A small LED lamp factory solders long light strips by hand. The work is slow, the joints vary, and the workers breathe the fume. It needs a floor-standing automatic soldering machine that feeds 0.8 mm solder wire to every joint while one standing worker loads and unloads at the front. The strips are given: 1,320 x 20 x 5 mm, with a pad every 55 mm.

The machine stands indoors, is rolled to its place, cleans its own hot parts between runs and sends the fume into a 100 mm duct. Shop air at 0.5 MPa is at hand. It is a mid-priced product. The maker is a small machine builder with a sheet-metal and machining shop. It can't pay for moulds or press tools, and it drills long pieces by hand through jigs.

| Target or limit | Value |
|---|---|
| Machines a year | 30 |
| Strips soldered in one run | 2 |
| Travel along, across, up | at least 1,600, 150, 80 mm |
| Speed along, across, up | 600, 600, 400 mm/s |
| Repeat position | 0.2 mm |
| Force on a pad, strip bowed up 3 mm | at most 8 N |
| Work and fixtures on the bed | 200 N |
| Height of the strips above the floor | 800 to 1,050 mm |
| Width, depth, height over everything | 2,900, 1,000, 2,200 mm |
| Mass | at most 450 kg |
| Supply | 230 V, 1,500 W |
| Reaching in at the front | all axes stop within 0.2 s, over the whole opening |

The designer's answer:

## What the strips ask for

Each strip has 24 pads in a straight row, and two strips are soldered in one run. The long axis does most of the moving. The short axis only has to cross a strip and reach a cleaning place behind the work. The lift must clear the fixtures and then touch gently, because a strip may bow up by 3 mm.

## Move the head, not the strips

A sliding table under a fixed head sweeps its own length plus its travel: 1,320 + 1,600 = 2,920 mm. That already exceeds the 2,900 mm limit before any frame is added. So the strips lie still and the head travels on a beam behind them.

One iron could visit both strips in turn, but every joint would then wait for the other row. Two irons, 120 mm apart like the two rows, solder both strips together. The price is that both strips must have the same pattern.

## Driving 1.8 m without a whipping screw

A ball screw of 20 mm diameter and lead must turn at 1,800 rpm for 600 mm/s. With a 17 mm root and only 1.75 m between simple bearings it whirls at about 670 rpm, and with one end clamped at about 1,050 rpm, which is still too low. The pads don't need a screw's stiffness, so X gets a 25 mm steel-corded belt.

The 60 mm closed-loop stepper drives through 16 : 40 teeth to a 100 mm pulley turn, which gives 40 mm a motor turn and 900 rpm at full speed. About 20 kg, and a rotor that counts as 2.2 kg more, must stop within 21 mm: 22.2 x 0.6² / (2 x 0.021) = 190 N. The drive is rated at 190 N, or 190 x 0.040 / 2π = 1.2 N m of the motor's 3 N m holding torque. There are 25 mm between each limit and its rubber buffer.

The beam is an aluminium channel, 2,327 mm long, on three steel posts. With 20 kg midway in the longer bay of 995 mm it bends about 0.1 mm (PL³/48EI, I about 600,000 mm⁴). Without the middle post the span is 1,791 mm and the bend 0.6 mm.

## A head that hangs in front of its rail

The Y module uses the same channel, 580 mm long, laid across the X carriage. If all 20 kg hung at the head, 0.35 m before the X rail, the rail would carry 69 N m. Two size 20 blocks take some 270 N m each in roll. Y needs less force: 80 N moves its 10 kg or so at 8 m/s², which is 80 x 0.060 / 2π = 0.76 N m from a 2 N m motor. Dowels square the Y beam to the carriage.

## Lifting irons that must not drop

A belt lift falls when power goes. So does a ball screw of 20 mm lead, but a finer lead of 10 mm would need 2,400 rpm, where a stepper has little torque left. I keep 20 mm, at 1,200 rpm, and choose a motor with a power-off brake. It holds 3 kg: 29 N x 0.020 / 2π = 0.09 N m. The motor folds down behind the module through a 1 : 1 belt, which keeps the head low.

## A soft touch on the pad

Each iron hangs on a miniature slide with 4 mm of give. The spring has 0.18 N/mm and is squeezed 5 mm, so it adds 0.9 N to about 3.5 N of hanging weight. At full stroke the tip presses with about 5 N. Swivel, height and tilt are set by hand and clamped. A powered swivel would add two motors to the head for a row of pads that all face the same way.

## Wire, fume and cleaning

A 42 mm stepper per iron turns a hardened, knurled roller, and a geared roller on a sprung lever presses the wire to it. At 430 degrees a second, 13.5 mm rollers feed 50 mm/s through a PTFE tube to the needle. The tips dip into a lidded box behind the bed, where air jets blow them clean. A 50 mm hose carries the fume to a roof fan, whose 98 mm outlet fits the 100 mm duct. Its nozzle hangs midway between the irons, √(55² + 60² + 78²) = 113 mm from each working tip. In front of both irons it would lie 131 mm from the front tip but 239 mm from the rear one, whose fume would be drawn off less well.

## Bed, cabinet and hood

Bed, locating strips and carriers are phenolic laminate, which draws little heat from a joint and insulates. Sprung plungers push each carrier against fixed strips, and a key lets it in one way round.

The cabinet is welded from steel tube 38.1 mm wide with 2 mm walls and stands on four 150 kg castors. They need a level floor: two opposite ones alone would carry some 210 kg each. On three, which is how castors are usually chosen, it is 420 / 3 = 140 kg each, so the finished machine may weigh at most 430 kg on the scales (3 x 150 - 20). The hood is bolted from 40 and 30 mm slotted aluminium, since it must go on over the finished gantry, and its slots take nuts, pane clips and cable ties.

## Making thirty a year

Tubes, bars and profiles are sawn. Panels and boxes are laser cut and folded. Carriages, end plates and clamps are milled, and shafts turned. Two extrusion dies are planned; whether they pay depends on the extruder's prices and smallest order, still to be asked. Both beams share one section and use (2.33 + 0.58) x 30 = 87 m a year, and both covers share the other. The rail in each beam lies against a shoulder and serves as the jig for its own screw holes, so the long beams need no long milling machine.

Motors, rails, belts, screw, irons, fan, light curtain and controls are bought, apart from a small switching board.

## Leads, and stopping for a hand

Leads to the head run through a chain behind the beam and a second one beside the Y module. Drivers and supplies sit on a plate behind the centre doors.

A light curtain and switches on the rear doors brake all axes, X in 0.6 / 8.6 = 0.07 s. Torque goes off 0.1 s later. The X and Y encoders stay alive and the brake holds Z, so no homing follows. The stop button also cuts power to the drives and irons.

## Assembly and service

The cabinet is welded and coated, then gets its electrics, doors, bed and posts. X, Y, Z, feeders and irons follow in that order. The hood frame is lowered over them, then come chains, glazing, rear doors, roof and cables. Holes in the belt modules' covers let a key reach the belt clamps and a grease gun the rail blocks.

## Check against the brief

- **Two strips in one run:** met, if both have the same pattern.
- **Travel:** met, with 1,800 and 170 mm between switches and 95 mm below the upper home.
- **Speed:** not shown yet. It takes 900, 600 and 1,200 motor rpm, and the motors' torque curves at 48 V must be checked for 1.2, 0.76 and 0.38 N m there (Z: 120 N x 0.020 / 2π).
- **Repeat position:** to be tested. The X encoder resolves 0.01 mm, but belt stretch and the twist of the open beam under the overhung head are unmeasured.
- **Force on a pad:** about 5 N as long as the 4 mm of give last, to be tested.
- **200 N on the bed:** met. Spread along the carriers, it sags the bed about 1 mm between legs; with a 3 mm bow that uses up the irons' 4 mm of give and leaves none for the beam's twist. So each pad's height must be taught with the bed loaded, or the give made longer.
- **Strip height:** met, 925 mm at the top face.
- **Size:** met, about 2,650 x 905 x 1,940 mm over castor pedal, pendant lead, air regulator and lamp.
- **Mass:** 355 kg estimated by groups, about 400 kg summed piece by piece; to be weighed.
- **Supply:** met. Supplies, irons and fan give 926 W, about 1,030 W with losses.
- **Stop at the front:** missed. Braking takes 0.07 s, and it must still be worked out whether curtain, relay and controller respond within the other 0.13 s. Besides, the curtain's 400 mm field leaves 106 mm open above the sill and 70 mm under the visor. At home the front feeder is also only some 45 mm behind the beams, and a hand at 2 m/s goes 140 mm in 0.07 s. Before release, a front door that stays locked until all axes stand still must take the curtain's place. Still to be worked out are how it opens, what carries its weight and where it locks: the 1,720 mm carriers must pass, so no post may stand in front of them in the 2,420 mm opening. Bars further forward won't do: braking alone takes up the 95 mm of depth still free (140 - 45), the response times of curtain, relay and controller come on top, and the Y module's nose, close behind the feeder, leaves the head little room to move back.
- **Volume:** no moulds or press tools are needed, but 30 a year can't be judged until the shop's hours for one machine are added up. **Price:** not costed.

Two weak spots remain. The long X cover sags about 3 mm if its ends are held rigidly, but 13 mm if they only rest (5wL⁴/384EI, 11 N/m, 4,900 mm⁴), and the belt lies 6 mm below. Two acetal glides on the carriage lift it, which must be tried with the carriage at both ends. The single fume nozzle has to serve both irons from 113 mm, so before release the draught must be measured at both tips. The model still has the light curtain instead of the locked front door.

design.py (build123d, millimetres) builds the pieces and their assembly, and ends with product, the parts list, where each made piece names the folder of its shop programs. Part 1 of 7:

FILE: design.py
"""8331HX long-beam soldering robot: X and Y belt modules, a ball-screw Z, two irons and two wire feeders."""
import math
from collections import defaultdict
from contextlib import contextmanager
from functools import cache, wraps
from types import SimpleNamespace as Sizes

from build123d import *


# Sheet and plate gauges
SKIN, SHEET, THICK_SHEET, PLATE_3, PLATE_5, PLATE_6, PLATE_8, PLATE_10, PLATE_13 = 1.21, 1.52, 1.9, 3.04, 4.76, 6.35, 7.94, 9.53, 12.7
EDGE_BREAK = 0.3  # on the cut edges of large pieces that a hand meets

# Rivet nuts, lock washers and pressed pins
RIVET_HOLE, RIVET_RIM, LOCK_T, CONTACT_T, DOWEL_PRESS = 6, 1, 0.5, 1, 0.03
DOWEL, SMALL_DOWEL, DOWEL_L, DOWEL_SLIP, DOWEL_FLOAT, LEAD_IN, CROSS_PIN = 5, 3, 16, 0.02, 2, 0.4, 3

# Cabinet
HALF_W, DECK, UNDERSIDE, KNEE = 1250, 800, 120, 748
HALF_D, RECESS = 400, -290  # depths
TUBE, TOP_TUBE, TUBE_WALL, TUBE_R = 38.1, 44.45, 2, 2.5
IN_X, IN_Y = HALF_W - TUBE, HALF_D - TUBE
FRAME_TOP, FLOOR = DECK - PLATE_3, UNDERSIDE + TUBE
BAND = FRAME_TOP - TOP_TUBE
BAY_H, BAY_Z, BAY_W = BAND - FLOOR, (BAND + FLOOR) / 2, IN_X - KNEE - TUBE
STUD_X, STUD_SCREWS = 400, (-240, 240)  # rear uprights behind the backplate
DOOR_W, DOOR_H, DOOR_D, DOOR_GAP, DOOR_PIVOT = 744.5, BAY_H - 6.2, 20, 1, (727.5, 10.5)
DOOR_SWING = 94.7
LATCH_X, LATCH_BODY, CATCH_SCREWS, CATCH_Y = 44, (22, 76), (-30, 30), 28
LOCK_SPINDLE, LOCK_PINION, LOCK_RACK, LOCK_ROD, LOCK_DEPTH, LOCK_BITE, LOCK_HOLE, DOOR_LIP = -24, 22, (10, (-8, 26), 16.5), 8, 11.5, 15, 10, 14
SEAL_CORD, SEAL_GROOVE = 1.5, (11.6, 4.9)
LOCK_OFF, LOCK_THROW, CAM_Z = (LOCK_PINION + LOCK_RACK[0]) / 2 + 0.1, math.pi * LOCK_PINION / 4, DOOR_D + 2 * SKIN + 0.3
CASTOR_AT, CASTOR_BOLTS, CASTOR_SWIVEL, WHEEL_D, WHEEL_TRAIL = (1203, 343), ((-26, 26), (-40, 40)), {-1: -45, 1: 28}, 75, 28
AXLE_Z = WHEEL_D / 2 - UNDERSIDE + PLATE_10
SMALL_GROMMETS, LOOM_GROMMET = [(-1150, -330), (1150, -330), (-1075, 60), (1100, 280)], (-1102, 322)
COOLER_AT, COOLER_SCREWS, REGULATOR_AT, VALVE_AT, AIR_SCREWS, AIR_HOLE = (40, -150), (-52.5, 52.5), (-60, 150), (60, 150), (-15, 15), (0, 150)
ISOLATOR_AT, INLET_AT, SOCKET_AT, PANEL_HOLE, PANEL_KEY = (0, 150), (0, -200), (-100, -80), 22.4, (3.2, 13)
MAINS_STUD, BACK_STUD, DOOR_STUD, FLOOR_STUDS = (130, -240), (-680, -150), (660, 11.5), {-1: (-700, -200), 1: (700, -200), 0: (700, 200)}  # earth
FLOOR_Y = (IN_Y + RECESS + TUBE) / 2

# Backplate, across and up from its middle
BACKPLATE, BACKPLATE_Y = (1200, 520), IN_Y - RIVET_RIM - THICK_SHEET
TOP_ROW, DUCT_ROW, DIN_ROW = 150, 20, -110
DUCT_L, DUCT_W, DUCT_PITCH, DUCT_SCREWS = 1160, 60, 20, (-500, 0, 500)
AXIS_DRIVERS, FEED_DRIVERS, DRIVER_SCREWS = (-510, -430, -350), (-270, -210), (-56, 56)
MOTION_X, MOTION_SCREWS, FILTER_X, FILTER_SCREWS = -20, (-106, 106), 490, (-45, 45)
BOARD_X, BOARD, BOARD_SCREWS, BOARD_LIFT = 220, (120, 80), ((-55, 55), (-35, 35)), 12 - THICK_SHEET
DIN_X, DIN_L, DIN_PITCH = 170, 760, 180
DIN_SCREWS = [k * DIN_PITCH for k in range(-2, 3)]  # close enough that the supplies do not twist the rail
SUPPLY_48_X, SUPPLY_24_X, RELAY_X, CONTACTORS, BREAKER_X, TERMINALS_X, RAIL_CLIP = -120, -30, 60, (130, 190), 494, 330, 6
EARTH_AT, LUG_MOUTH = (560, -200), (15, 0, 3)

# Hood
PROFILE, DOOR_PROFILE, SLOT, CORE = 40, 30, 8.2, 6.8
LIP = {PROFILE: 4.3, DOOR_PROFILE: 2.2}
ROOF, HOOD_H, TRANSOM = 1700, 900, 1536
POST_X, POST_Y = HALF_W - PROFILE / 2, HALF_D - PROFILE / 2
OPEN_X, OPEN_Y = HALF_W - PROFILE, HALF_D - PROFILE
SILL_Z, EAVE_Z, HOOD_Z, OPEN_H = DECK + PROFILE / 2, ROOF - PROFILE / 2, DECK + HOOD_H / 2, HOOD_H - 2 * PROFILE
RAFTERS = (-700, -200, 500)
FASCIA_H, FASCIA_SCREWS, FASCIA_RELIEFS = ROOF - TRANSOM - 1.5 * PROFILE, (-1100, -550, 50, 550, 1100), (-400, 400)
BUTTONS, STOP_X, BUTTON_Z = (-200, -100, 0, 100, 200), 400, 1607
PANE, VISOR_H, VISOR_BLOCKS, VISOR_SIDE_Z, BLOCK_FACE, BLOCK_SCREW = 5, 100, (-1110, -555, 0, 555, 1110), 1437, 12, 11
SIDE_POST_BLOCKS, SIDE_RAIL_BLOCKS = (-47, 47), (-300, 300)
GATE_W, GATE_H, GATE_GAP, GATE_HINGES, HINGE_OFF = 593, 814, 3, (-275, 275), 8
HINGE_STAGGER = 30  # two doors share the mullion's slot
HANDLE_X, HANDLE_SCREWS = 234, (-50, 50)
HOOD_FEET, FOOT_SCREW = (-300, 300), 20
ROOF_SCREWS = [(x, y) for x in (-1100, -550, 0, 550, 1100) for y in (-POST_Y, POST_Y)] + [(x, 140) for x in (-POST_X, *RAFTERS, POST_X)]
LAMP_X, LAMP_SCREWS = 1172, (-27, 27)
FAN_AT, FAN_AXIS, FAN_SCREWS = (-200, 0), 77, ((-35, 35), (-82, 82))
ELBOW_AT, ELBOW_SCREWS = (150, 200), (-36, 36)
HOSE_D, HOSE_BORE, HOSE_PITCH, SPIGOT, CUFF, CUFF_DROP = 56, 48, 9, 50.6, 24, 36
CURTAIN_Z, CURTAIN_L, CURTAIN_SCREWS = 1146, 432, (-238, 238)
HOOK_Z, HOOK_SCREWS, FOOT_STRIP, HEAD_STRIP_Z, FASCIA_BACK = 1638, (24, 50), 96, 1396, 1.5
SWITCH_SCREWS, LAMP_LEAD, FAN_LEAD, ROOF_EARTH = (-18, 18), (LAMP_X, -335), (FAN_AT[0] + 35, 110), (FAN_AT[0] - 25, 110)
ROOF_NUTS = [(FAN_AT[0] + x, y) for x in FAN_SCREWS[0] for y in FAN_SCREWS[1]] + [(ELBOW_AT[0], ELBOW_AT[1] + y) for y in ELBOW_SCREWS]
TIE_OUT, TIE_BORE, POST_TIES, ROOF_TIES, POST_EARTH = 32, 21, (950, 1130, 1480), (-200, 0), 900
KEEPER, KEEPER_Z = (26, (-8, 32), 5), 1623
SILL_TIE, HINGE_SCREWS, PENDANT_OUT, PENDANT_L = 1180, (-12, 12), 22, 227
ADAPTER_X, ADAPTER_TILT = -32, 30
ROOF_HOSE = [(100, -6), (200, -36), (340, -100), (520, -178), (720, -198), (920, -175), (1085, -100), (1145, 20), (1080, 150), (900, 198), (555, 200)]

# Fixture bed
BED_X, BED_Y, BED_Z, BED_T = (-1104, 1204), (-274, -54), 866, 12
LEG_X, LEG_Y, LEG_L, BED_SCREWS, BED_DOWELS = (-960, 0, 960), (-241, -87), 54.9, (-900, -600, -40, 560, 900), (-650, 650)
ROWS = (-215, -95)  # the two carriers and the two irons
CARRIER_X, CARRIER_W, SOLE_T, CARRIER_H, SOLE_SCREWS = (-1060, 660), 44, 10, 32, (-780, -260, 260, 780)
STRIP_W, STRIP_H, LONG_STRIP, SHORT_STRIP, LONG_STRIPS, SHORT_STRIP_X, STRIP_END = 18, 24, 296, 130, (-912, -324, 264, 852), 1126, 25
END_STOP, STOP_LEAD_IN, END_STOP_SCREWS, SOLE_INSET = (24, 60), (8, 9), (-12, 12), 50
CARRIER_KEY, CARRIER_PLAY, PLUNGER_Z, SPRUNG_STRIPS = (20, 40), 0.6, 17, LONG_STRIPS[::2]
END_STOP_X, CARRIER_KEY_X = CARRIER_X[0] - (END_STOP[0] + STOP_LEAD_IN[0]) / 2, CARRIER_X[1] - CARRIER_KEY[0]
STRIP_ROWS = [y + side * (CARRIER_W + STRIP_W) / 2 + play for y in ROWS for side, play in ((-1, 0), (1, CARRIER_PLAY))]
WORK_X, WORK_W, PAD_PITCH = (-697, 623), 20, 55
WORK_CLIPS, CLIP_ARM, CLIP_Y, WORK_PIN = [k * PAD_PITCH for k in range(-10, 11, 5)], 30, -16.5, 4  # between the pads
CLEANER_AT, CLEANER_SCREWS, CLEANER_H, BLOW_PIPES = (-935, 3), ((-48, 48), (-25, 25)), 98.5, (57.5, (-47, 47))
CUP, CUP_TIP, CUP_WINDOW, CUP_NOTCH, CUP_TAB = (76, 145, 26), 26, ((-22, 8), (-7, 7)), ((50, 60), 8), (30, 8)

# Beam posts and temperature controllers
BEAM_Y, BEAM_Z, BEAM_POSTS, POST, POST_R = 200, 1127, (-928, 67, 863), 50.8, 5.5
FOOT_BOLTS, JACK_SCREWS, SEAT_SCREWS = (-45, 45), (-26, 26), ((-80, 80), (-46, 46))
APRON_Z, APRON_SCREWS = (961, 1112), (985, 1085)
STATIONS, STATION, STATION_Z, STATION_EARS = (288, 585), (120, 215, 90), 1004, ((-68, 68), (-12, 81))

# Belt modules: x along the travel from the drive end, y across, z up from the base
MODULE_HALF, MODULE_FLOOR, MODULE_WALL, COVER_UNDER, COVER_HALF, COVER_T, END_EAR = 68, 8, 56, 68, 54, 9, 74
CARRIAGE_HALF, WING_IN, WING_TOP, WEB, WING_SCREWS = 68, 56, 82, (58, 66), ((-25, 25), (-62, 62))
END_SCREWS, COVER_SCREWS, WALL_ROWS = ((-62, 62), (7, 46)), (-35, 35), (7, 47)
SHAFT_D, CHEEK, HUB, BUFFER_D, BUFFER_Y, BUFFER_Z, STOP_SCREWS, STOP_TOE = 10, 6, 8, 20, -42, 50, (-8, 8), 17.5
RAIL_EDGE, RAIL_SHOULDER, KEYHOLE, GREASE_HOLE, SHAFT_WAY = -13, (4, 3), 5, 12, 25
LARGE_SHIM, SMALL_SHIM = (8.1, 12), (5.1, 6.9)  # they bear on inner rings only
SENSOR_SCREWS, SENSOR_DROP, FLAG_SCREWS, FLAG_VANE, GLIDES = (-9.5, 9.5), 35, (-4.5, -12.5), (-44, -4), ((-40, 40), -8)
SENSOR_TOP, SENSOR_ROOM = 16, 1.5
IDLER_RECESS = (10, 50, 7)  # depth, width and corner radius
HGR20 = Sizes(w=20, h=17.5, pitch=60, screw=5, bore=6, seat=9, block=(77.5, 44, 30), under=4.6, body=50.5, holes=((-18, 18), (-16, 16)), thread=6, nipple=12)
HGR15 = Sizes(w=15, h=15, pitch=60, screw=4, bore=4.5, seat=9.7, block=(61.4, 34, 28), under=4.3, body=39.4, holes=((-13, 13), (-13, 13)), thread=5, nipple=12)
MGN12 = Sizes(w=12, h=8, pitch=25, screw=3, bore=3.5, seat=3.5, block=(45.4, 27, 13), under=3, body=32.4, holes=((-10, 10), (-10, 10)), thread=3.5, nipple=0)
MGN9 = Sizes(w=9, h=6.5, pitch=20, screw=3, bore=3.5, seat=3, block=(28.9, 20, 10), under=2, body=18.9, holes=((-5, 5), (-7.5, 7.5)), thread=3, nipple=0)
HTD5 = Sizes(pitch=5, teeth=20, tip=30.7, flange=38, back=1.7, groove=3.2, hub=24)
HTD5_SMALL = Sizes(pitch=5, teeth=16, tip=24.3, flange=30, back=1.7, groove=3.2, hub=20)
HTD5_LARGE = Sizes(pitch=5, teeth=40, tip=62.5, flange=70, back=1.7, groove=3.2, hub=24)
HTD3 = Sizes(pitch=3, teeth=20, tip=18.3, flange=23, back=1.2, groove=1.9, hub=20)
FLAT, GRIP_T, TOE, STOP_FOOT, DRIVE_FOOT, DRIVE_FLOOR, DRIVE_SCREWS, COUPLING_SCREWS, FLAG_IN, TRAY_ROW = 0.5, 5, 8.5, 17, 62, 18, (-23, 23), (4.5, 20), -3.5, 31
HEAD_X, HEAD_Y = 7, -155
# Rails, belts and pulleys inside the modules
# Travel is from buffer to buffer; the limit and home sensors switch at the trips
# X moves 40 mm a motor turn: its 20 kg are 9 times the rotor's inertia, and stop from full speed in 21 of the 25 mm beyond a limit
X = Sizes(length=2327, start=-1128, carriage=1135, travel=(-840, 1010), drive=32, idler=2272, axis=45, side=-1, guide=HGR20, rail=(200, 2040), rail_y=RAIL_EDGE - HGR20.w / 2,
          blocks=(-40, 40), belt=HTD5, belt_w=25, belt_y=25, bearing=(8, 22, 7), clip=(6, 12, 0.7), fork=(-12, 24, 34, 50), pull=(-12, 12), trips=(-815, -785, 985),
          stub=(92.5, 129), driven=106, clamp=(-46, 46), buffer=30, sense=1, drive_rating=dict(rated=190, peak=445, speed=600))
# Y homes at its front end, away from the X beam
Y = Sizes(length=580, start=275, carriage=430, travel=(-180, 20), drive=85, idler=533, axis=40, side=1, guide=HGR15, rail=(180, 340), rail_y=RAIL_EDGE - HGR15.w / 2,
          blocks=(-32, 32), belt=HTD3, belt_w=15, belt_y=16, bearing=(5, 11, 5), clip=(4, 9, 0.7), fork=(-10, 16, 26, 42), pull=(-7, 7), trips=(-165, 5),
          stub=(28.5, 41), driven=33.5, clamp=(-34, 34), buffer=15, sense=-1, drive_rating=dict(rated=80, peak=205, speed=600))
X_MOTOR_Z, X_BOX, X_BOX_Z, X_BOX_SCREWS, X_PLATE_SCREWS = -40, (85, 170), -2, (-35, 35), [(-10, 7), (25, 7), (25, 47)]
X_BOX_ROW, X_PILLAR, X_MOTOR_BELT, BELT_TAKE_UP, ENCODER = 14, 35, 15, 3, 22
Y_BASE_Z, Y_FLANGE_SCREWS, SADDLE_SCREWS = BEAM_Z + WING_TOP + PLATE_13, (-36, 36), ((-46, 46), (-40, 60))
NEMA24 = Sizes(size=60, length=110, pilot=36, square=(-25, 25), screw=5, shaft=8, out=30)
NEMA23 = Sizes(size=57, length=76, pilot=38.1, square=(-23.57, 23.57), screw=4, shaft=8, out=21)
NEMA17 = Sizes(size=42.3, length=52, pilot=22, square=(-15.5, 15.5), screw=3, shaft=5, out=24)

# Cable chains: width, height, bend radius, and where the bend and the two ends lie
TRAY_WALL, TRAY_HOLE, TRAY_GROMMET = 3.175, 25, (-150, 6.5)
X_CHAIN = Sizes(w=65, inside=50, h=30, r=60, lane=322, floor=BEAM_Z + TRAY_WALL, top=1272, bend=585, run=189, fixed=-40, moving=76, loom=24, travel=X.travel, tray=(76.2, 31.75))
Y_CHAIN = Sizes(w=52, inside=38, h=24, r=67, lane=136, floor=1234, top=1368, bend=-238, run=135, fixed=-10, moving=-172, loom=18, travel=[-end for end in Y.travel], tray=(63.5, 25.4))
CHAIN_END, CHAIN_SCREW, CHAIN_SCREWS, LINK_PITCH = 60, 50, (-10, 10), 27
X_TRAY, Y_TRAY, Y_TRAY_SCREWS, X_TOW_SCREWS, Y_TOW_SCREWS = (-1007, 1158), (-290, 50), (-230, -10), ((22, 46), 28), (52, (-8, 22))

# Z module: x up from the base's lower end, y toward the rear, z to the left from the base's back
Z_BACK, Z_BOTTOM, Z_LENGTH, Z_HALF, Z_FLOOR, Z_WALL, Z_COVER, Z_WING = -75, 1202, 185, 51, 6, 38, 48, 59
Z_CARRIAGE, Z_CARRIAGE_HALF, Z_TRAVEL, Z_SCREW, Z_MOTOR, Z_HEAD = 132, 32, (-95, 5), 24, -43.5, 16
Z_RAIL, Z_RAILS, Z_END_SCREWS, Z_BASE_SCREWS = (5, 170), (-30, 30), ((-47.5, 47.5), (8, 32)), ((20, 85), (-14, 14))
Z_NUT_SCREWS, Z_TOP_SCREWS, Z_COVER_SCREWS, Z_WING_SCREWS = (-11.3, 11.3), ((-24, 24), (10, 38)), (-34, 34), ((-16, 16), (-47.5, 47.5))
Z_BUFFER, Z_BOX_SCREWS, Z_BOX, Z_PLATE = (34, 29), ((-26, 26), -4), (125, 73, 54), (-74, 48)
TABLE_Z, UPRIGHT_Z, UPRIGHT_X = Y_BASE_Z + WING_TOP, (1216, 1397), Z_BACK + PLATE_13
GUSSET, GUSSET_FOOT_SCREWS, GUSSET_BACK_SCREWS, TABLE_SCREWS = (128, 63, 18), (25, 100), (12, 41), (-12, 12)
GUSSET_Y, UPRIGHT_HALF, Z_WEB, Z_LEAD, Z_BELT, Z_PILLAR = Z_HALF - PLATE_10 / 2, 60, 46, 20, 9, 45
TABLE_DOWELS, Z_DOWELS, Z_SHOULDER, Z_GROOVE = (-32, 32), ((35, -14), (178, 14)), (4, 1.5), (12, 16)
Z_NIP, Z_CAP, Z_CAP_SCREWS = 0.4, (18, 40), (-10.5, 10.5)  # the bearing pair stands proud of its block, so that the cap clamps it

# Iron mounts: from the rod's axis at the top of the hanger
TOOL_X, TOOL_Z, ROD_X, ROD_D, ROD_L, HANGER_Z = Z_BACK - Z_WING - PLATE_10, (1209, 1388), -161, 8, 182, 1208.5
ROD_OFF, BRACKET_H, LUG, BRACKET_SCREWS, COLLAR = TOOL_X - ROD_X, 74, 13, (25, 49), ((-23, 10), 30, 32)
BRACKET_DOWELS = (-7, 18), (7, 56)
LUG_SCREWS, COLLAR_SCREW, SLIT, HANGER_ARM, ROD_FOOT = (7, 67.5), (-16, 23), 1.5, 11, 44
CUSHION_FACE, CUSHION_WEB, CUSHION_TOP, CUSHION_BLOCK, CUSHION_RAIL, CUSHION_STROKE = 4, (14, 22), -37.5, -57, (-93.5, 55), 4
CUSHION_SPRING, CUSHION_SCREWS, STROKE_SCREW, MOUNT_HALF = (-2, -98, 27), (-9, 9), 9.5, 15
CUSHION_COIL = Sizes(wire=0.5, outer=6, active_coils=18, free_length=32, fitted_length=CUSHION_SPRING[2])
TIP, IRON_TILT, IRON_D, IRON_CLAMP, IRON_SCREWS, TILT_SCREWS, SLIDE_SCREWS = (32, 0, -196.5), 10, 16, (78, 133), (107, 117, 127), (90, 120), (-78, -98)
NEEDLE_AIM, NEEDLE_TILT, NEEDLE_ROD, NEEDLE_GRIP, NEEDLE_L = (-2, 0, 1), -55, (-25, -20), (39, 53), 104

# Wire feeders: x toward the front, y up, z to the left from the motor's face
FEEDER_X, FEEDER_Z, FEEDERS = -116, 1305, (-324, -256)
FEEDER_SCREWS, ARM_SCREWS, HOLDER_SCREWS, SPOOL_AT = ((-15.5, 15.5), 39), (1353, 1377), (1342, 1365, 1388), (-13, 116)
GEAR_MODULE, GEAR_TEETH, GEAR_Z, GEAR_W, ROLLER_D, ROLLER_W, GEAR_HUB = 0.7, 20, 13.1, 3, 13.5, 4, 11
PINCH_X, LEVER_PIVOT, LEVER_Z, LEVER_SPRING, NOZZLE_Y = GEAR_MODULE * GEAR_TEETH, (21, -19), (5.1, 12.9), (18.5, 14, 17.5), (28, -32)
DRIVE_GEAR, PINCH_GEAR, GEAR_SCREW, GEAR_BACKLASH, GEAR_PRESS = (NEMA17.shaft + 0.02, 12), (4, 7.6), 9.2, 0.06, 0.035  # bores and lengths
FEEDER_BACK, FEEDER_FRONT, FEEDER_FLOOR, FEEDER_WALL, GUARD_SCREWS = -22, 36, 5, 25.4, [(-6, -28.5), (33, 24)]
GUARD_BACK, LEVER_STEP, LEVER_TOP, THUMB_TAB = -11, 9.5, 22, 54  # a finger has 20 mm between the feeders, and 16 mm behind the tab
LEVER_NOSE, GUIDE_BORE, GUIDE_HEAD, GUIDE_WALL, SPOOL_W = 26, 1.5, 8, 7, 31
PINCH_COIL = Sizes(wire=0.6, outer=4, active_coils=10, free_length=15, fitted_length=12.5)
GEAR_SHOULDER = (12, GEAR_W + 0.3)  # keeps each roller off the other gear's teeth
WIRE_X, WIRE_Z = PINCH_X / 2, GEAR_Z + GEAR_SHOULDER[1] + ROLLER_W / 2

# Fume hose on the head
Y_NOSE = Y.start - Y.length - PLATE_10
HOSE_Y, HOSE_TIES = Y_NOSE - HOSE_D / 2 - 0.1, (1229, 1268)
NOZZLE_AT, NOZZLE_TILT, NOZZLE_T = (-74, HEAD_Y, 1003), 75, 8  # midway between the irons; the front one passes it on the way to the cleaner
HOSE_PATH = [(6.5, -175, 1024), (27, -223, 1037), (25, -285, 1069), (19, -328, 1124), (16, -339, 1164),
             (14, HOSE_Y, HOSE_TIES[0]), (14, HOSE_Y, HOSE_TIES[1]), (17, HOSE_Y, 1308), (33, -340, 1386), (42, -335, 1430)]
STAY_AT, STAY_CLAMP_Z, STAY_TILT, ARM_OFF, RING_OUT, RING_EYE, RING_TILT, TIE_SCREW, HOSE_EXIT = (24.5, -109), 1029.4, 15, 12, 70, 34, 90, 25, (0.1, 0.2, 1)

# Metric threads
PITCH = {3: 0.5, 4: 0.7, 5: 0.8, 6: 1, 8: 1.25}
CLEARANCE = {3: 3.4, 4: 4.5, 5: 5.5, 6: 6.6, 8: 9}
HEAD = {3: 5.5, 4: 7, 5: 8.5, 6: 10, 8: 13}
COUNTERBORE = {3: 6, 4: 8, 5: 9.5, 6: 11, 8: 15}
KEY = {3: 2.5, 4: 3, 5: 4, 6: 5, 8: 6}
CLINCH_HOLE = {3: 4.2, 4: 5.4, 5: 6.4}

# Materials and finishes
S235, DC01, STAINLESS = "mild steel S235", "steel DC01", "stainless steel 304"
AL_6061, AL_6063, AL_5052, LAMINATE = "aluminium 6061-T6", "aluminium 6063-T6", "aluminium 5052-H32", "phenolic laminate"
IVORY, SILVER, BLUE_GLASS, BLUE, BROWN, BLACK = "#cfcdc2 paint", "aluminium", "#0068c0 clear", "#1560b4 plastic", "#8f3f2c plastic", "black plastic"
WHITE, GREY, HOSE_GREY, RED = "#e6e8ee plastic", "#9a9da0 plastic", "#77808f plastic", "#b5182b plastic"

UP, DOWN, LEFT, RIGHT, FRONT, BACK = (0, 0, 1), (0, 0, -1), (-1, 0, 0), (1, 0, 0), (0, -1, 0), (0, 1, 0)
CUT, BOTH = Mode.SUBTRACT, (-1, 1)


# ---------------------------------------------------------------- Parts list and features

drawing = Sizes(holes=[], edges=[], drilled=True)


def piece(**entry):
    """Enters a piece in the parts list and keeps its holes and dressed edges; .blank() is the piece before drilling and dressing."""
    def enter(build):
        def run(drilled):
            drawing.holes, drawing.edges, drawing.drilled = [], [], drilled
            shape = build()
            make.holes, make.edges = drawing.holes, drawing.edges
            return shape

        make = cache(wraps(build)(lambda: run(True)))
        make.blank, make.folder = cache(lambda: run(False)), build.__name__[len("make_"):]
        make.name = make.folder.replace("_", " ").capitalize()
        make.entry = entry if "bought" in entry else {"folder": make.folder, **entry}
        return make
    return enter


def made(material, finish, **words):
    return piece(material=material, finish=finish, **words)


def bought(name, material=None, finish=None, grams=None, **words):
    return piece(bought=name, **{k: v for k, v in dict(material=material, finish=finish, grams=grams).items() if v}, **words)


def thread(male, d, start, end, pitch=None):
    return {"male": male, "d": d, "pitch": pitch or PITCH[d], "from": list(start), "to": list(end)}


def frame(origin=(0, 0, 0), z=UP, x=None):
    return Plane(origin=origin, x_dir=x, z_dir=z).location


def grid(xs, ys, zs):
    xs, ys, zs = (v if isinstance(v, (tuple, list)) else [v] for v in (xs, ys, zs))
    return [(x, y, z) for x in xs for y in ys for z in zs]


def about(middles, offsets):
    return [m + o for m in (middles if isinstance(middles, (tuple, list)) else [middles]) for o in offsets]


def span(limits):
    return limits[1] - limits[0]


def middle(limits):
    return sum(limits) / 2


def mirrored(half):
    """A whole outline from its right half."""
    return [*half, *[(-p[0], *p[1:]) for p in reversed(half)]]


def prism(axis, outline, start, end, voids=(), mode=Mode.ADD):
    """Extrudes corners (u, v) or (u, v, radius) along an axis; u and v are the other two axes in their order."""
    plane = {"x": Plane.YZ.offset(start), "y": Plane.XZ.offset(-end), "z": Plane.XY.offset(start)}[axis]
    with BuildSketch(plane, mode=Mode.PRIVATE) as section:
        Polygon(*[p[:2] for p in outline], align=None)
        for u, v, radius in (p for p in outline if len(p) > 2 and p[2]):
            fillet(section.vertices().sort_by_distance((u, v, 0))[0], radius)
        for void in voids:
            Polygon(*void, align=None, mode=CUT)
    extrude(section.sketch, end - start, dir=plane.z_dir, mode=mode)


def block(xs, ys, zs, r=0, axis="z", mode=Mode.ADD):
    """A box between limits (one number: so wide about the middle), its edges along the axis rounded by r."""
    limits = {k: sorted(v) if isinstance(v, (tuple, list)) else (-v / 2, v / 2) for k, v in zip("xyz", (xs, ys, zs))}
    along = limits.pop(axis)
    (u0, u1), (v0, v1) = limits.values()
    prism(axis, [(u0, v0, r), (u1, v0, r), (u1, v1, r), (u0, v1, r)], *along, mode=mode)


def turned(outline, points=((0, 0, 0),), way=UP, mode=Mode.ADD):
    """Revolves corners (diameter, length) about the way, at each point."""
    with BuildPart(mode=Mode.PRIVATE) as body:
        with BuildSketch(Plane.XZ):
            Polygon(*[(d / 2, z) for d, z in outline], align=None)
        revolve(axis=Axis.Z)
    with Locations(*[frame(p, way) for p in points]):
        add(body.part, mode=mode)


def boss(points, way, d, length, mode=Mode.ADD):
    turned([(0, 0), (d, 0), (d, length), (0, length)], points, way, mode)


def ring(bore, d, start, end):
    turned([(bore, start), (d, start), (d, end), (bore, end)])


def hexagon(across):
    return [(across / math.sqrt(3) * math.cos(k * math.pi / 3), across / math.sqrt(3) * math.sin(k * math.pi / 3)) for k in range(6)]


def folded(axis, line, t, start, end):
    """Sheet folded square along a line, the metal on its left; the inside radius is one thickness."""
    ways = [(Vector(b) - Vector(a)).normalized() for a, b in zip(line, line[1:])]
    near, far = [], []
    for k, corner in enumerate(line):
        meeting = ways[max(k - 1, 0):k + 1]
        turn = round(meeting[0].cross(meeting[-1]).Z)
        other = Vector(corner) + sum((Vector(-w.Y, w.X) for w in meeting), Vector()) * t
        near.append((*corner, {0: 0, 1: 2 * t, -1: t}[turn]))
        far.append((other.X, other.Y, {0: 0, 1: t, -1: 2 * t}[turn]))
    prism(axis, near + far[::-1], start, end)


def pan(xs, width, depth, t):
    """A sheet on z = 0 with its four edges folded up."""
    (x0, x1), y = xs, width / 2
    folded("y", [(x0, depth), (x0, 0), (x1, 0), (x1, depth)], t, 2 * t - y, y - 2 * t)
    folded("x", [(-y, depth), (-y, 0), (y, 0), (y, depth)], t, x0 + 2 * t, x1 - 2 * t)


def drilled(points, way, d, depth, blind=False, mouth=(), **kind):
    """Holes of full diameter to the depth; a blind one ends in the drill's point."""
    drawing.holes += [dict(at=tuple(p), way=tuple(way), d=d, depth=depth, blind=blind, **kind) for p in points]
    if drawing.drilled:
        wall = list(mouth or [(d, 0)])
        wall += [(d, depth)] if wall[-1][1] < depth else []
        turned([(0, 0), *wall, (0, depth + 0.3 * d * blind)], points, way, CUT)


def cleared(points, way, size, through):
    drilled(points, way, CLEARANCE[size], through)


def counterbored(points, way, size, through, deep=None, bore=None):
    d, wide, deep = bore or CLEARANCE[size], COUNTERBORE[size], deep or size + 0.5
    drilled(points, way, d, through, mouth=[(wide, 0), (wide, deep), (d, deep)], counterbore=(wide, deep))


def countersunk(points, way, size, through):
    d, wide = CLEARANCE[size], 2.24 * size
    drilled(points, way, d, through, mouth=[(wide, 0), (d, (wide - d) / 2)], countersink=wide)


def tapped(points, way, size, depth, blind=True):
    core = round(size - PITCH[size] + 0.01, 1)
    if blind:
        drilled(points, way, core, depth + 3 * PITCH[size], True, [(size, 0), (size, depth), (core, depth)], tap=size, tap_depth=depth)
    else:
        drilled(points, way, core, depth, False, [(size, 0), (size, depth)], tap=size, tap_depth=depth)


def tapped_through(points, way, size, through):
    tapped(points, way, size, through, blind=False)


def reamed(points, way, d, through):
    """An H7 hole with a lead-in."""
    drilled(points, way, d, through, mouth=[(d + 0.8, 0), (d, 0.4)], ream=True)


def seat(point, way, d, deep, passage, through):
    """A bored bearing seat with a lead-in, and a shoulder for the outer ring."""
    drilled([point], way, passage, through, mouth=[(d + 0.8, 0), (d, 0.4), (d, deep), (passage, deep)], seat=(d, deep))


def reamed_blind(points, way, d, deep):
    """An H7 hole with a lead-in; the drill goes 2 mm deeper than the reamer."""
    drill = round(d - 0.2, 1)
    drilled(points, way, drill, deep + 2, True, [(d + 0.8, 0), (d, 0.4), (d, deep), (drill, deep)], seat=(d, deep))


def slotted(points, d, travel, angle, through, plane=Plane.XY):
    """Slots through a plate that lies on the plane."""
    with BuildSketch(plane, mode=Mode.PRIVATE) as slots:
        with Locations(*[p[:2] for p in points]):
            SlotCenterToCenter(travel, d, rotation=angle)
    extrude(slots.sketch, through, dir=plane.z_dir, mode=CUT)


def pierced(points, d, through, way=UP):
    """Round holes that are cut with the outline."""
    boss([(*p, 0)[:3] for p in points], way, d, through, CUT)


def end_faces(part, axis):
    levels = part.faces().filter_by(axis).group_by(axis)
    return levels[0] + levels[-1]


def rims(part, axis):
    """The outer edges of both ends."""
    return ShapeList(edge for face in end_faces(part, axis) for edge in face.outer_wire().edges())


def dressed(sharp):
    """Breaks cut edges."""
    drawing.edges += sharp
    if drawing.drilled:
        chamfer(sharp, EDGE_BREAK)


def keyed_holes(plane, points, through):
    """22 mm holes with the key recess of IEC 60947-5-1."""
    with BuildSketch(plane, mode=Mode.PRIVATE) as holes, Locations(*points):
        Circle(PANEL_HOLE / 2)
        Rectangle(*PANEL_KEY, align=(Align.CENTER, Align.MIN))
    extrude(holes.sketch, through, dir=plane.z_dir, mode=CUT)


# ---------------------------------------------------------------- Standard parts

@cache
def make_cap_screw(d, length):
    with BuildPart() as screw:
        turned([(0, -length), (0.8 * d, -length), (d, 0.1 * d - length), (d, 0), (HEAD[d], 0), (HEAD[d], d), (0, d)])
        prism("z", hexagon(KEY[d]), 0.45 * d, d, mode=CUT)
    return screw.part


@cache
def make_button_screw(d, length):
    wide = 1.9 * d if d < 6 else 1.75 * d
    with BuildPart() as screw:
        turned([(0, -length), (0.8 * d, -length), (d, 0.1 * d - length), (d, 0), (wide, 0), (wide, 0.08 * d), (0.9 * wide, 0.22 * d), (0.75 * d, 0.55 * d), (0, 0.55 * d)])
        prism("z", hexagon(0.6 * d), 0.2 * d, d, mode=CUT)
    return screw.part


@cache
def make_countersunk_screw(d, length):
    with BuildPart() as screw:
        turned([(0, -length), (0.8 * d, -length), (d, 0.1 * d - length), (d, -0.62 * d), (2.24 * d, 0), (0, 0)])
        prism("z", hexagon(0.6 * d), -0.45 * d, 0, mode=CUT)
    return screw.part


@cache
def make_set_screw(d, length):
    with BuildPart() as screw:
        turned([(0, -length), (0.77 * d, -length), (d, 0.12 * d - length), (d, 0), (0, 0)])
        prism("z", hexagon(d / 2), -d / 2, 0, mode=CUT)
    return screw.part


def plain_ring(bore, d, width):
    with BuildPart() as part:
        ring(bore, d, 0, width)
    return part.part


def inner_ring(bore, d, width):
    return plain_ring(bore, bore + 0.32 * (d - bore), width)


def outer_ring(bore, d, width, flange=0):
    shield, rim = bore + 0.32 * (d - bore) + 0.2, d - 0.25 * (d - bore)
    with BuildPart() as part:
        turned([(shield, 0.3), (rim, 0.3), (rim, 0), (d, 0), (d, width), (rim, width), (rim, width - 0.3), (shield, width - 0.3)])
        if flange:
            ring(d, flange, 0, 1.5)
    return part.part


def e_clip(groove, d, t):
    with BuildPart() as clip:
        ring(groove, d, 0, t)
        block((0, d), 0.85 * groove, (0, t), mode=CUT)
    return clip.part


def pillar(size, across, length, stud):
    with BuildPart() as part:
        prism("z", hexagon(across), 0, length)
        boss([(0, 0, 0)], DOWN, size, stud)
        tapped([(0, 0, length)], DOWN, size, 2 * size)
    return part.part


def buffer(d, length, size, stud):
    with BuildPart() as part:
        turned([(0, -stud), (size, -stud), (size, 0), (d, 0), (d, length - 1), (d - 2, length), (0, length)])
    return part.part


def shoulder_screw(d, length, size, stud, head):
    with BuildPart() as screw:
        turned([(0, -stud), (size, -stud), (size, 0), (d, 0), (d, length), (head, length), (head, length + 3), (0, length + 3)])
        prism("z", hexagon(KEY[size] - 0.5), length + 1, length + 3, mode=CUT)
    return screw.part


def hammer_head(top):
    turned([(0, top), (15, top), (15, top - 1.8), (10.6, top - 4), (0, top - 4)])
    for side in BOTH:
        block((side * 3.9, side * 8), 16, (top - 4, top), mode=CUT)


@bought("hammer nut M5 for 8 mm slot, with earthing teeth that cut through anodising", "steel", "zinc steel", 3)
def make_hammer_nut():
    with BuildPart() as nut:
        hammer_head(0)
        tapped_through([(0, 0, 0)], DOWN, 5, 4)
    return nut.part


def clinch_nut(size, body):
    with BuildPart() as nut:
        turned([(size, -0.9), (CLINCH_HOLE[size], -0.9), (CLINCH_HOLE[size], 0), (body, 0), (body, 2), (size, 2)])
    return nut.part


@bought("CLINCH M4")
def make_clinch_nut():
    return clinch_nut(4, 7.9)


@bought("CLINCH M5")
def make_large_clinch_nut():
    return clinch_nut(5, 8.7)


@bought("knurled blind rivet nut M4 with flat head, 6 x 11", "steel", "zinc steel", 1.4, threads=[thread(False, 4, (0, 0, -3.5), (0, 0, -11))])
def make_rivet_nut():
    with BuildPart() as nut:
        turned([(4, -11), (5.4, -11), (RIVET_HOLE, -10.5), (RIVET_HOLE, 0), (9, 0), (9, RIVET_RIM), (4.6, RIVET_RIM), (4.6, -3.2), (4, -3.5)])
    return nut.part


def hexagon_nut(size, across, start, end):
    with BuildPart() as nut:
        prism("z", hexagon(across), start, end)
        pierced([(0, 0, start)], size, end - start)
    return nut.part


@bought("ISO4035 M8x1")
def make_locknut():
    return hexagon_nut(8, 13, 0, 4)


def pin(d, length, edge=0.4):
    with BuildPart() as part:
        turned([(0, 0), (d - 2 * edge, 0), (d, edge), (d, length - edge), (d - 2 * edge, length), (0, length)])
    return part.part


@bought("ISO2338 5x28")
def make_saddle_dowel():
    return pin(DOWEL, 28, 0.5)


@bought("ISO2338 5x16")
def make_table_dowel():
    return pin(DOWEL, DOWEL_L, 0.5)


@bought("ISO2338 3x16")
def make_head_dowel():
    return pin(SMALL_DOWEL, DOWEL_L, 0.3)


@bought("slotted roll pin ISO 8752, 3 x 24", "steel", "blackened steel", 0.9)
def make_cross_pin():
    with BuildPart() as part:
        turned([(1.8, -12), (2.6, -12), (CROSS_PIN + 0.08, -11.4), (CROSS_PIN + 0.08, 11.4), (2.6, 12), (1.8, 12)])
    return part.part


@bought("flanged ball bearing F6900-2RS, 10 x 22 x 6", "steel", "steel", 3)
def make_shaft_bearing_inner():
    return inner_ring(SHAFT_D, 22, 6)


@bought("flanged ball bearing F6900-2RS, 10 x 22 x 6", "steel", "steel", 8)
def make_shaft_bearing_outer():
    return outer_ring(SHAFT_D, 22, 6, flange=25)


@bought("BEARING 6900")
def make_outboard_bearing_inner():
    return inner_ring(SHAFT_D, 22, 6)


@bought("BEARING 6900")
def make_outboard_bearing_outer():
    return outer_ring(SHAFT_D, 22, 6)


@bought("BEARING 608")
def make_x_idler_bearing_inner():
    return inner_ring(*X.bearing)


@bought("BEARING 608")
def make_x_idler_bearing_outer():
    return outer_ring(*X.bearing)


@bought("BEARING 685")
def make_y_idler_bearing_inner():
    return inner_ring(*Y.bearing)


@bought("BEARING 685")
def make_y_idler_bearing_outer():
    return outer_ring(*Y.bearing)


@bought("angular-contact ball bearing 708A, 8 x 22 x 7, matched back to back", "steel", "steel", 4)
def make_thrust_bearing_inner():
    return inner_ring(8, 22, 7)


@bought("angular-contact ball bearing 708A, 8 x 22 x 7, matched back to back", "steel", "steel", 8)
def make_thrust_bearing_outer():
    return outer_ring(8, 22, 7)


@bought("BEARING 626")
def make_tail_bearing_inner():
    return inner_ring(6, 19, 6)


@bought("BEARING 626")
def make_tail_bearing_outer():
    return outer_ring(6, 19, 6)


@bought("precision shim ring 8 x 12 x 1", "steel", "steel", 0.5)
def make_large_shim():
    return plain_ring(*LARGE_SHIM, 1)


@bought("precision shim ring 5 x 7 x 1", "steel", "steel", 0.13)
def make_small_shim():
    return plain_ring(*SMALL_SHIM, 1)


@bought("DIN6799 8")
def make_shaft_clip():
    return e_clip(8, 16, 1)


@bought("DIN6799 6")
def make_x_axle_clip():
    return e_clip(*X.clip)


@bought("DIN6799 4")
def make_y_axle_clip():
    return e_clip(*Y.clip)


# ---------------------------------------------------------------- Cabinet

def tube(length, h=TUBE, w=TUBE, wall=TUBE_WALL, r=TUBE_R):
    block(length, w, h, r, "x")
    block(length, w - 2 * wall, h - 2 * wall, r - wall, "x", CUT)


def plain_tube(length, h=TUBE):
    with BuildPart() as part:
        tube(length, h)
    return part.part


def mitred_tube(length):
    with BuildPart() as part:
        tube(length)
        prism("z", [(length / 2, -TUBE / 2), (length / 2, TUBE / 2), (length / 2 - TUBE, TUBE / 2)], -TUBE, TUBE, mode=CUT)
    return part.part


def plain_sheet(width, height, t=SKIN):
    with BuildPart() as part:
        block(width, height, (0, t))
    return part.part


@made(S235, IVORY)
def make_corner_upright():
    with BuildPart() as part:
        tube(FRAME_TOP - UNDERSIDE)
        dressed(rims(part, Axis.X))
    return part.part


@made(S235, IVORY)
def make_top_long_tube():
    return plain_tube(2 * IN_X, TOP_TUBE)


@made(S235, IVORY)
def make_top_cross_tube():
    return plain_tube(2 * IN_Y, TOP_TUBE)


@made(S235, IVORY)
def make_middle_bearer():  # under the beam posts
    return plain_tube(2 * KNEE, TOP_TUBE)


@made(S235, IVORY)
def make_outer_bearer():
    return plain_tube(BAY_W, TOP_TUBE)


@made(S235, IVORY)
def make_bottom_long_tube():
    return plain_tube(2 * IN_X)


@made(S235, IVORY)
def make_bottom_side_tube():
    return plain_tube(2 * IN_Y)


@made(S235, IVORY)
def make_pedestal_front_tube():
    return mitred_tube(IN_X - KNEE)


@made(S235, IVORY)
def make_pedestal_inner_tube():
    return mitred_tube(HALF_D + IN_Y)


@made(S235, IVORY)
def make_door_jamb():
    return plain_tube(BAY_H)


@made(S235, IVORY)
def make_rear_upright():
    with BuildPart() as part:
        tube(BAY_H)
        drilled(grid(STUD_SCREWS, 0, TUBE / 2), DOWN, RIVET_HOLE, TUBE_WALL)
    return part.part


@made(S235, IVORY)
def make_door_sill():
    with BuildPart() as part:
        tube(2 * KNEE)
        drilled(grid((-DOOR_PIVOT[0], DOOR_PIVOT[0]), DOOR_PIVOT[1] - TUBE / 2, TUBE / 2) + grid(CATCH_SCREWS, CATCH_Y - TUBE / 2, TUBE / 2), DOWN, RIVET_HOLE, TUBE_WALL)
        drilled([(LATCH_X - LOCK_OFF, LOCK_DEPTH - TUBE / 2, TUBE / 2)], DOWN, LOCK_HOLE, TUBE_WALL)
    return part.part


@made(S235, IVORY)
def make_door_lintel():
    with BuildPart() as part:
        tube(2 * KNEE, TOP_TUBE)
        drilled(grid((-DOOR_PIVOT[0], DOOR_PIVOT[0]), DOOR_PIVOT[1] - TUBE / 2, -TOP_TUBE / 2), UP, RIVET_HOLE, TUBE_WALL)
        drilled([(LATCH_X + LOCK_OFF, LOCK_DEPTH - TUBE / 2, -TOP_TUBE / 2)], UP, LOCK_HOLE, TUBE_WALL)
    return part.part


HOOD_NUTS, CLEANER_NUTS = grid((FOOT_SCREW - OPEN_X, OPEN_X - FOOT_SCREW), HOOD_FEET, 0), grid(*map(about, CLEANER_AT, CLEANER_SCREWS), 0)


@made(S235, IVORY)
def make_deck():
    with BuildPart() as deck:
        block(2 * HALF_W - 4, 2 * HALF_D - 4, (0, PLATE_3), 2)
        pierced(SMALL_GROMMETS, 32, PLATE_3)
        pierced([LOOM_GROMMET], 64, PLATE_3)
        pierced(grid(about(BEAM_POSTS, FOOT_BOLTS), about(BEAM_Y, FOOT_BOLTS), 0), 10, PLATE_3)
        pierced(HOOD_NUTS, CLINCH_HOLE[5], PLATE_3)
        pierced(CLEANER_NUTS, CLINCH_HOLE[4], PLATE_3)
    return deck.part


@made(S235, IVORY)
def make_deck_pad():
    with BuildPart() as pad:
        block(130, span(FOOT_BOLTS) - TUBE, (0, PLATE_13), 3)
        tapped_through(grid(FOOT_BOLTS, 0, PLATE_13), DOWN, 8, PLATE_13)
    return pad.part


@made(S235, IVORY)
def make_castor_pad():
    with BuildPart() as pad:
        block(80, 108, (0, PLATE_10), 3)
        tapped_through(grid(*CASTOR_BOLTS, 0), UP, 8, PLATE_10)
    return pad.part


@made(DC01, IVORY)
def make_pedestal_panel():
    with BuildPart() as panel:
        folded("y", [(0, HALF_D + RECESS + 0.35), (0, 0), (IN_X - KNEE, 0), (IN_X - KNEE, DOOR_D)], SKIN, 1.5 - BAY_H / 2, BAY_H / 2 - 1.5)
        dressed([edge for edge in rims(panel, Axis.Y) if edge.length > 2 * SKIN and min(edge.bounding_box().min.X, edge.bounding_box().min.Z) < SKIN / 2])  # on the faces that show
    return panel.part


@made(DC01, IVORY)
def make_side_panel():
    return plain_sheet(2 * IN_Y, BAY_H)


@made(DC01, IVORY)
def make_middle_floor():
    with BuildPart() as floor:
        block(2 * KNEE, IN_Y - RECESS - TUBE, (0, SKIN))
        pierced([(x, y - FLOOR_Y) for x, y in FLOOR_STUDS.values()], 4, SKIN)
    return floor.part


@made(DC01, IVORY)
def make_pedestal_floor():
    return plain_sheet(BAY_W, 2 * IN_Y)


def air_screws(at, z):
    return grid(about(at[0], AIR_SCREWS), at[1] + 28, z)


@made(DC01, IVORY)
def make_air_panel():
    with BuildPart() as panel:
        block(BAY_W, BAY_H, (0, THICK_SHEET))
        pierced([COOLER_AT], 114, THICK_SHEET)
        pierced(grid(*(about(c, COOLER_SCREWS) for c in COOLER_AT), 0), CLEARANCE[4], THICK_SHEET)
        pierced([AIR_HOLE], 16, THICK_SHEET)
        pierced(air_screws(REGULATOR_AT, 0) + air_screws(VALVE_AT, 0), CLINCH_HOLE[4], THICK_SHEET)
    return panel.part


@made(DC01, IVORY)
def make_mains_panel():
    with BuildPart() as panel:
        block(BAY_W, BAY_H, (0, THICK_SHEET))
        keyed_holes(Plane.XY, [ISOLATOR_AT, INLET_AT, SOCKET_AT], THICK_SHEET)
        pierced([MAINS_STUD], 4, THICK_SHEET)
    return panel.part


@made(DC01, IVORY)
def make_back_panel():  # with the outlet slots for the cooling air
    with BuildPart() as panel:
        block(2 * (KNEE + TUBE) - 6, BAY_H + 30, (0, SKIN), 4)
        slotted(grid(675, [20 * k for k in range(12)], 0), 6, 90, 0, SKIN)
        dressed(end_faces(panel, Axis.Z)[-1].edges())
        pierced(grid((-KNEE - TUBE / 2, KNEE + TUBE / 2), STUD_SCREWS, 0), 5, SKIN)
        pierced([BACK_STUD], 4, SKIN)
    return panel.part

def door_stud(side):  # in the lower flange
    return DOOR_STUD[0], side * (DOOR_H / 2 - SKIN), DOOR_STUD[1]


def cabinet_door(side):
    pan((DOOR_GAP, DOOR_GAP + DOOR_W), DOOR_H, DOOR_D, SKIN)
    pierced([(DOOR_PIVOT[0], -DOOR_H / 2, DOOR_PIVOT[1])], 6.3, DOOR_H, BACK)
    pierced([door_stud(side)], 4, SKIN, (0, side, 0))


@made(DC01, IVORY)
def make_left_door():
    with BuildPart() as door:
        cabinet_door(-1)
        # Its lip lies behind the right door, so that one lock holds both
        folded("y", [(-DOOR_LIP, DOOR_D + SKIN), (DOOR_GAP, DOOR_D + SKIN), (DOOR_GAP, DOOR_D / 2)], SKIN, DOOR_D - DOOR_H / 2, DOOR_H / 2 - DOOR_D)
    return door.part


@made(DC01, IVORY)
def make_right_door():
    with BuildPart() as door:
        cabinet_door(1)
        block(about(LATCH_X, (-LATCH_BODY[0] / 2 - 0.2, LATCH_BODY[0] / 2 + 0.2)), LATCH_BODY[1] + 0.4, (0, SKIN), 2, mode=CUT)
        for side in BOTH:
            pierced([(LATCH_X - side * LOCK_OFF, side * DOOR_H / 2, LOCK_DEPTH)], LOCK_HOLE, SKIN, (0, -side, 0))
    return door.part


@bought("shoulder screw 6 x 4, M4 x 10", "steel", "steel", 4, threads=[thread(True, 4, (0, 0, 0), (0, 0, -10))])
def make_door_pivot():
    return shoulder_screw(6, 4, 4, 10, 10)


@bought("nylon thrust washer 6.2 x 12 x 2", "PA6", WHITE, 0.2)
def make_door_washer():
    return plain_ring(6.2, 12, 2)


LATCH = "flush three-point cabinet lock with key, lift handle, cam, and two rods on a rack and pinion"


@bought(LATCH, "zinc", "chrome", 110)
def make_latch_case():
    with BuildPart() as case:
        block(28, 85, (-3, 0), 9)
        block(*LATCH_BODY, (0, 20), 3)
        block(19, (-31, 37), (-3, -1), 8, mode=CUT)
        block(15, (-29, 32), (-5, -1), 7)
        block(15, (7, 7.6), (-5, -4), mode=CUT)  # the lift handle ends at the key's barrel
        block(2, (10, 17), (-5, -2), mode=CUT)
        turned([(0, 1), (20, 1), (20, 5), (17, 6.5), (0, 6.5)], [(0, 28, 0)], DOWN)  # push button
        turned([(0, 2), (8.1, 2), (8.1, 6), (LOCK_PINION + 1, 6), (LOCK_PINION + 1, DOOR_D), (0, DOOR_D)], [(0, LOCK_SPINDLE, 0)], mode=CUT)
        boss([(0, LOCK_SPINDLE, SEAL_GROOVE[1])], UP, SEAL_GROOVE[0], SEAL_CORD, CUT)
    return case.part


@bought(LATCH, "PA6", BLACK, 50)
def make_latch_clip():  # holds the case in the door, and guides and stops both racks
    width, (heel, toe), top = LOCK_RACK
    with BuildPart() as clip:
        block(50, (LOCK_SPINDLE - 32, 42), (SKIN, DOOR_D), 3)
        block(*LATCH_BODY, (0, DOOR_D), 3, mode=CUT)
        pierced([(0, LOCK_SPINDLE)], LOCK_PINION + 1, DOOR_D)
        for side in BOTH:
            block(about(-side * LOCK_OFF, (-width / 2 - 0.2, width / 2 + 0.2)), about(LOCK_SPINDLE, (side * (heel - LOCK_THROW), side * toe)), (0, top + 0.2), mode=CUT)
            block(about(-side * LOCK_OFF, (-LOCK_ROD / 2 - 0.2, LOCK_ROD / 2 + 0.2)), (LOCK_SPINDLE, side * LATCH_BODY[1]), (0, LOCK_DEPTH + LOCK_ROD / 2 + 0.2), mode=CUT)
    return clip.part


@bought(LATCH, "steel", "zinc steel", 75)
def make_latch_cam():  # pinion and tongue
    with BuildPart() as cam:
        turned([(0, 2.2), (8, 2.2), (8, 6.1), (LOCK_PINION, 6.1), (LOCK_PINION, CAM_Z), (0, CAM_Z)])
        block((-58, 9), 18, (CAM_Z, CAM_Z + 3), 6)
    return cam.part


@bought("ORING 8x1.5")
def make_latch_seal():  # squeezed under the pinion, it keeps dust out and the lock where it is turned to
    with BuildPart() as seal:
        Torus((8 + SEAL_CORD) / 2, SEAL_CORD / 2)
    return seal.part


def lock_rod(reach):
    """From the pinion's axis to the frame's tube at that distance, and into it."""
    width, ends, top = LOCK_RACK
    tip = reach + LOCK_BITE
    with BuildPart() as rod:
        block(width, ends, (SKIN + 0.2, top))
        turned([(0, 0), (LOCK_ROD, 0), (LOCK_ROD, tip - 3), (LOCK_ROD - 3, tip), (0, tip)], [(0, 0, LOCK_DEPTH)], BACK)
    return rod.part


@bought(LATCH, "steel", "zinc steel", 140)
def make_upper_lock_rod():
    return lock_rod(BAY_H / 2 + LOCK_SPINDLE)


@bought(LATCH, "steel", "zinc steel", 160)
def make_lower_lock_rod():
    return lock_rod(BAY_H / 2 - LOCK_SPINDLE)


@bought("push-in guide bush for an 8 mm lock rod, 10 mm hole", "PA6", BLACK, 1.2)
def make_rod_guide():
    with BuildPart() as guide:
        turned([(LOCK_ROD + 0.3, -2), (LOCK_HOLE - 0.6, -2), (LOCK_HOLE + 0.08, -SKIN), (LOCK_HOLE + 0.08, 0), (14, 0), (14, 10), (LOCK_ROD + 0.3, 10)])
    return guide.part


@bought("double magnetic door catch, 40 N", "ABS", WHITE, 25)
def make_door_magnet():
    with BuildPart() as catch:
        block(72, 2 * (CATCH_Y - DOOR_D) - 2, (0, 3))
        block(48, 2 * (CATCH_Y - DOOR_D), (0, 16))
        cleared(grid(CATCH_SCREWS, 0, 3), DOWN, 4, 3)
    return catch.part


CASTOR = "swivel castor 75 mm with brake, 150 kg"


@bought(CASTOR, "steel", "black paint", 250)
def make_castor_plate():
    with BuildPart() as plate:
        block(72, 100, (-4, 0), 8)
        boss([(0, 0, -4)], DOWN, 62, 8)
        cleared(grid(*CASTOR_BOLTS, 0), DOWN, 8, 4)
    return plate.part


@bought(CASTOR, "steel", "black paint", 330)
def make_castor_fork():
    with BuildPart() as fork:
        prism("y", [(-33, -12), (33, -12), (WHEEL_TRAIL + 14, AXLE_Z - 13, 12), (WHEEL_TRAIL - 12, AXLE_Z - 13, 12), (-33, -28, 10)], -21, 21)
        block(120, 34, (-100, -18), mode=CUT)
        boss([(0, 0, -12)], DOWN, 66, 6)
        pierced([(WHEEL_TRAIL, -21, AXLE_Z)], 10, 42, BACK)
    return fork.part


@bought(CASTOR, "steel", "zinc steel", 40)
def make_castor_axle():
    with BuildPart() as axle:
        boss([(0, -21, 0)], BACK, 10, 42)
        prism("y", hexagon(14), -27, -21)
        prism("y", hexagon(14), 21, 27)
    return axle.part


@bought(CASTOR, "PA6", "#26262a plastic", 160)
def make_castor_wheel():
    half = [(10.1, 16), (24, 16), (28, 12), (52, 12), (56, 16), (WHEEL_D - 8, 16), (WHEEL_D - 2, 13), (WHEEL_D, 8)]
    with BuildPart() as wheel:
        turned(half + [(d, -z) for d, z in reversed(half)], way=BACK)
    return wheel.part


@bought(CASTOR, "steel", "#b5502e paint", 40)
def make_castor_pedal():
    with BuildPart() as pedal:
        prism("y", [(-33, -12), (-38, -12), (-38, -25), (-62, -25), (-112, -6), (-114, -10), (-63, -29), (-33, -29)], -13, 13)
    return pedal.part


def grommet(hole, t=PLATE_3):  # without the lip that snaps under the sheet and the membrane that grips the leads
    with BuildPart() as part:
        turned([(hole - 6, -t - 2), (hole - 1, -t - 2), (hole, -t), (hole, 0), (hole + 6, 0), (hole + 4, 2), (hole - 6, 2)])
    return part.part


@bought("push-in membrane cable grommet for a 16 mm hole", "rubber", "black rubber", 1)
def make_roof_grommet():
    return grommet(16, SKIN)


@bought("push-in tube grommet for a 16 mm hole", "rubber", "black rubber", 1)
def make_air_grommet():
    return grommet(16, THICK_SHEET)


@bought("push-in membrane cable grommet for a 32 mm hole", "rubber", "black rubber", 4)
def make_small_grommet():
    return grommet(32)


@bought("push-in membrane cable grommet for a 64 mm hole", "rubber", "black rubber", 9)
def make_large_grommet():
    return grommet(64)


# ---------------------------------------------------------------- Electrics and air in the cabinet

def unit_screws(z):
    return (grid(AXIS_DRIVERS + FEED_DRIVERS, about(TOP_ROW, DRIVER_SCREWS), z) + grid(about(MOTION_X, MOTION_SCREWS), TOP_ROW, z)
            + grid(FILTER_X, about(TOP_ROW, FILTER_SCREWS), z) + grid(DUCT_SCREWS, DUCT_ROW, z))


def din_screws(z):
    return grid(about(DIN_X, DIN_SCREWS), DIN_ROW, z)


@made("galvanised steel DX51D", "zinc steel")
def make_backplate():
    with BuildPart() as plate:
        block(*BACKPLATE, (-THICK_SHEET, 0), 5)
        pierced(grid((-STUD_X, STUD_X), STUD_SCREWS, -THICK_SHEET), 5, THICK_SHEET)
        pierced(unit_screws(-THICK_SHEET) + din_screws(-THICK_SHEET), CLINCH_HOLE[4], THICK_SHEET)
        pierced(grid(*map(about, (BOARD_X, TOP_ROW), BOARD_SCREWS), -THICK_SHEET), CLINCH_HOLE[3], THICK_SHEET)
        pierced([EARTH_AT], 4, THICK_SHEET, DOWN)
    return plate.part


def stepper_driver(width=34, height=75.5):
    with BuildPart() as driver:
        block(width, 118, (0, 3))
        block(width, 100, (3, height))
        block(width - 2, (-58, -50), (14, 44))  # pluggable terminals
        block(9, (-58, -50), (14, 44), mode=CUT)
        for k in range(5):
            block((-width / 2, 5 - width / 2), about(18 * k - 36, (-5, 5)), (8, height), mode=CUT)
        cleared(grid(0, DRIVER_SCREWS, 3), DOWN, 4, 3)
    return driver.part


@bought("closed-loop stepper driver with two-channel safe torque off, 24 to 50 V, 8 A peak", "aluminium", "black paint", 280)
def make_closed_loop_driver():
    return stepper_driver()


@bought("stepper driver with two-channel safe torque off, 20 to 50 V, 5.6 A peak", "aluminium", "black paint", 270)
def make_axis_driver():
    return stepper_driver()


@bought("stepper driver DM542, 20 to 50 V, set to 2 A peak", "aluminium", "black paint", 230)
def make_feed_driver():
    return stepper_driver()


@bought("six-axis soldering motion controller, 24 V 6 W, pulse outputs, pendant port", "steel", "dark grey paint", 650)
def make_motion_controller():
    with BuildPart() as case:
        block(224, 100, (0, 3), 3)
        block(200, 110, (0, 46), 3)
        block(190, (-63, -55), (12, 44))  # pluggable terminals
        cleared(grid(MOTION_SCREWS, 0, 3), DOWN, 4, 3)
    return case.part


@bought("mains filter 250 V 10 A with shrouded terminals", "steel", "steel", 220)
def make_mains_filter():
    with BuildPart() as case:
        block(30, 102, (0, 3), 5)
        block(50, 76, (0, 40), 3)
        cleared(grid(0, FILTER_SCREWS, 3), DOWN, 4, 3)
    return case.part


@made("FR4", "green plastic")
def make_output_board():
    with BuildPart() as board:
        block(*BOARD, (0, 1.6))
        pierced(grid(*BOARD_SCREWS, 0), 3.2, 1.6)
    return board.part


@bought("STANDOFF M3x12")
def make_board_pillar():
    return plain_ring(3, CLINCH_HOLE[3], BOARD_LIFT + THICK_SHEET)


DUCT = "slotted wiring duct 60 x 60 with lid"


@bought(DUCT, "PVC", GREY, 480)
def make_wiring_duct():
    with BuildPart() as duct:
        block(DUCT_L, DUCT_W, (0, DUCT_W))
        block(DUCT_L, DUCT_W - 4, (3, DUCT_W), mode=CUT)
        with Locations((0, 0, 38)), GridLocations(DUCT_PITCH, 0, DUCT_L // DUCT_PITCH - 1, 1):
            Box(11, DUCT_W, 56, mode=CUT)
        cleared(grid(DUCT_SCREWS, 0, 3), DOWN, 4, 3)
    return duct.part


@bought(DUCT, "PVC", GREY, 180)
def make_duct_lid():
    with BuildPart() as lid:
        block(DUCT_L, DUCT_W + 3, (DUCT_W - 4, DUCT_W + 1.5))
        block(DUCT_L, DUCT_W, (0, DUCT_W), mode=CUT)
    return lid.part


@bought("top-hat rail EN 60715, 35 x 7.5", "steel", "zinc steel", 250)
def make_din_rail():
    with BuildPart() as rail:
        prism("x", mirrored([(13.5, 0), (13.5, 6.5), (17.5, 6.5), (17.5, 7.5), (12.5, 7.5), (12.5, 1)]), -DIN_L / 2, DIN_L / 2)
        cleared(grid(DIN_SCREWS, 0, 1), DOWN, 4, 1)
    return rail.part
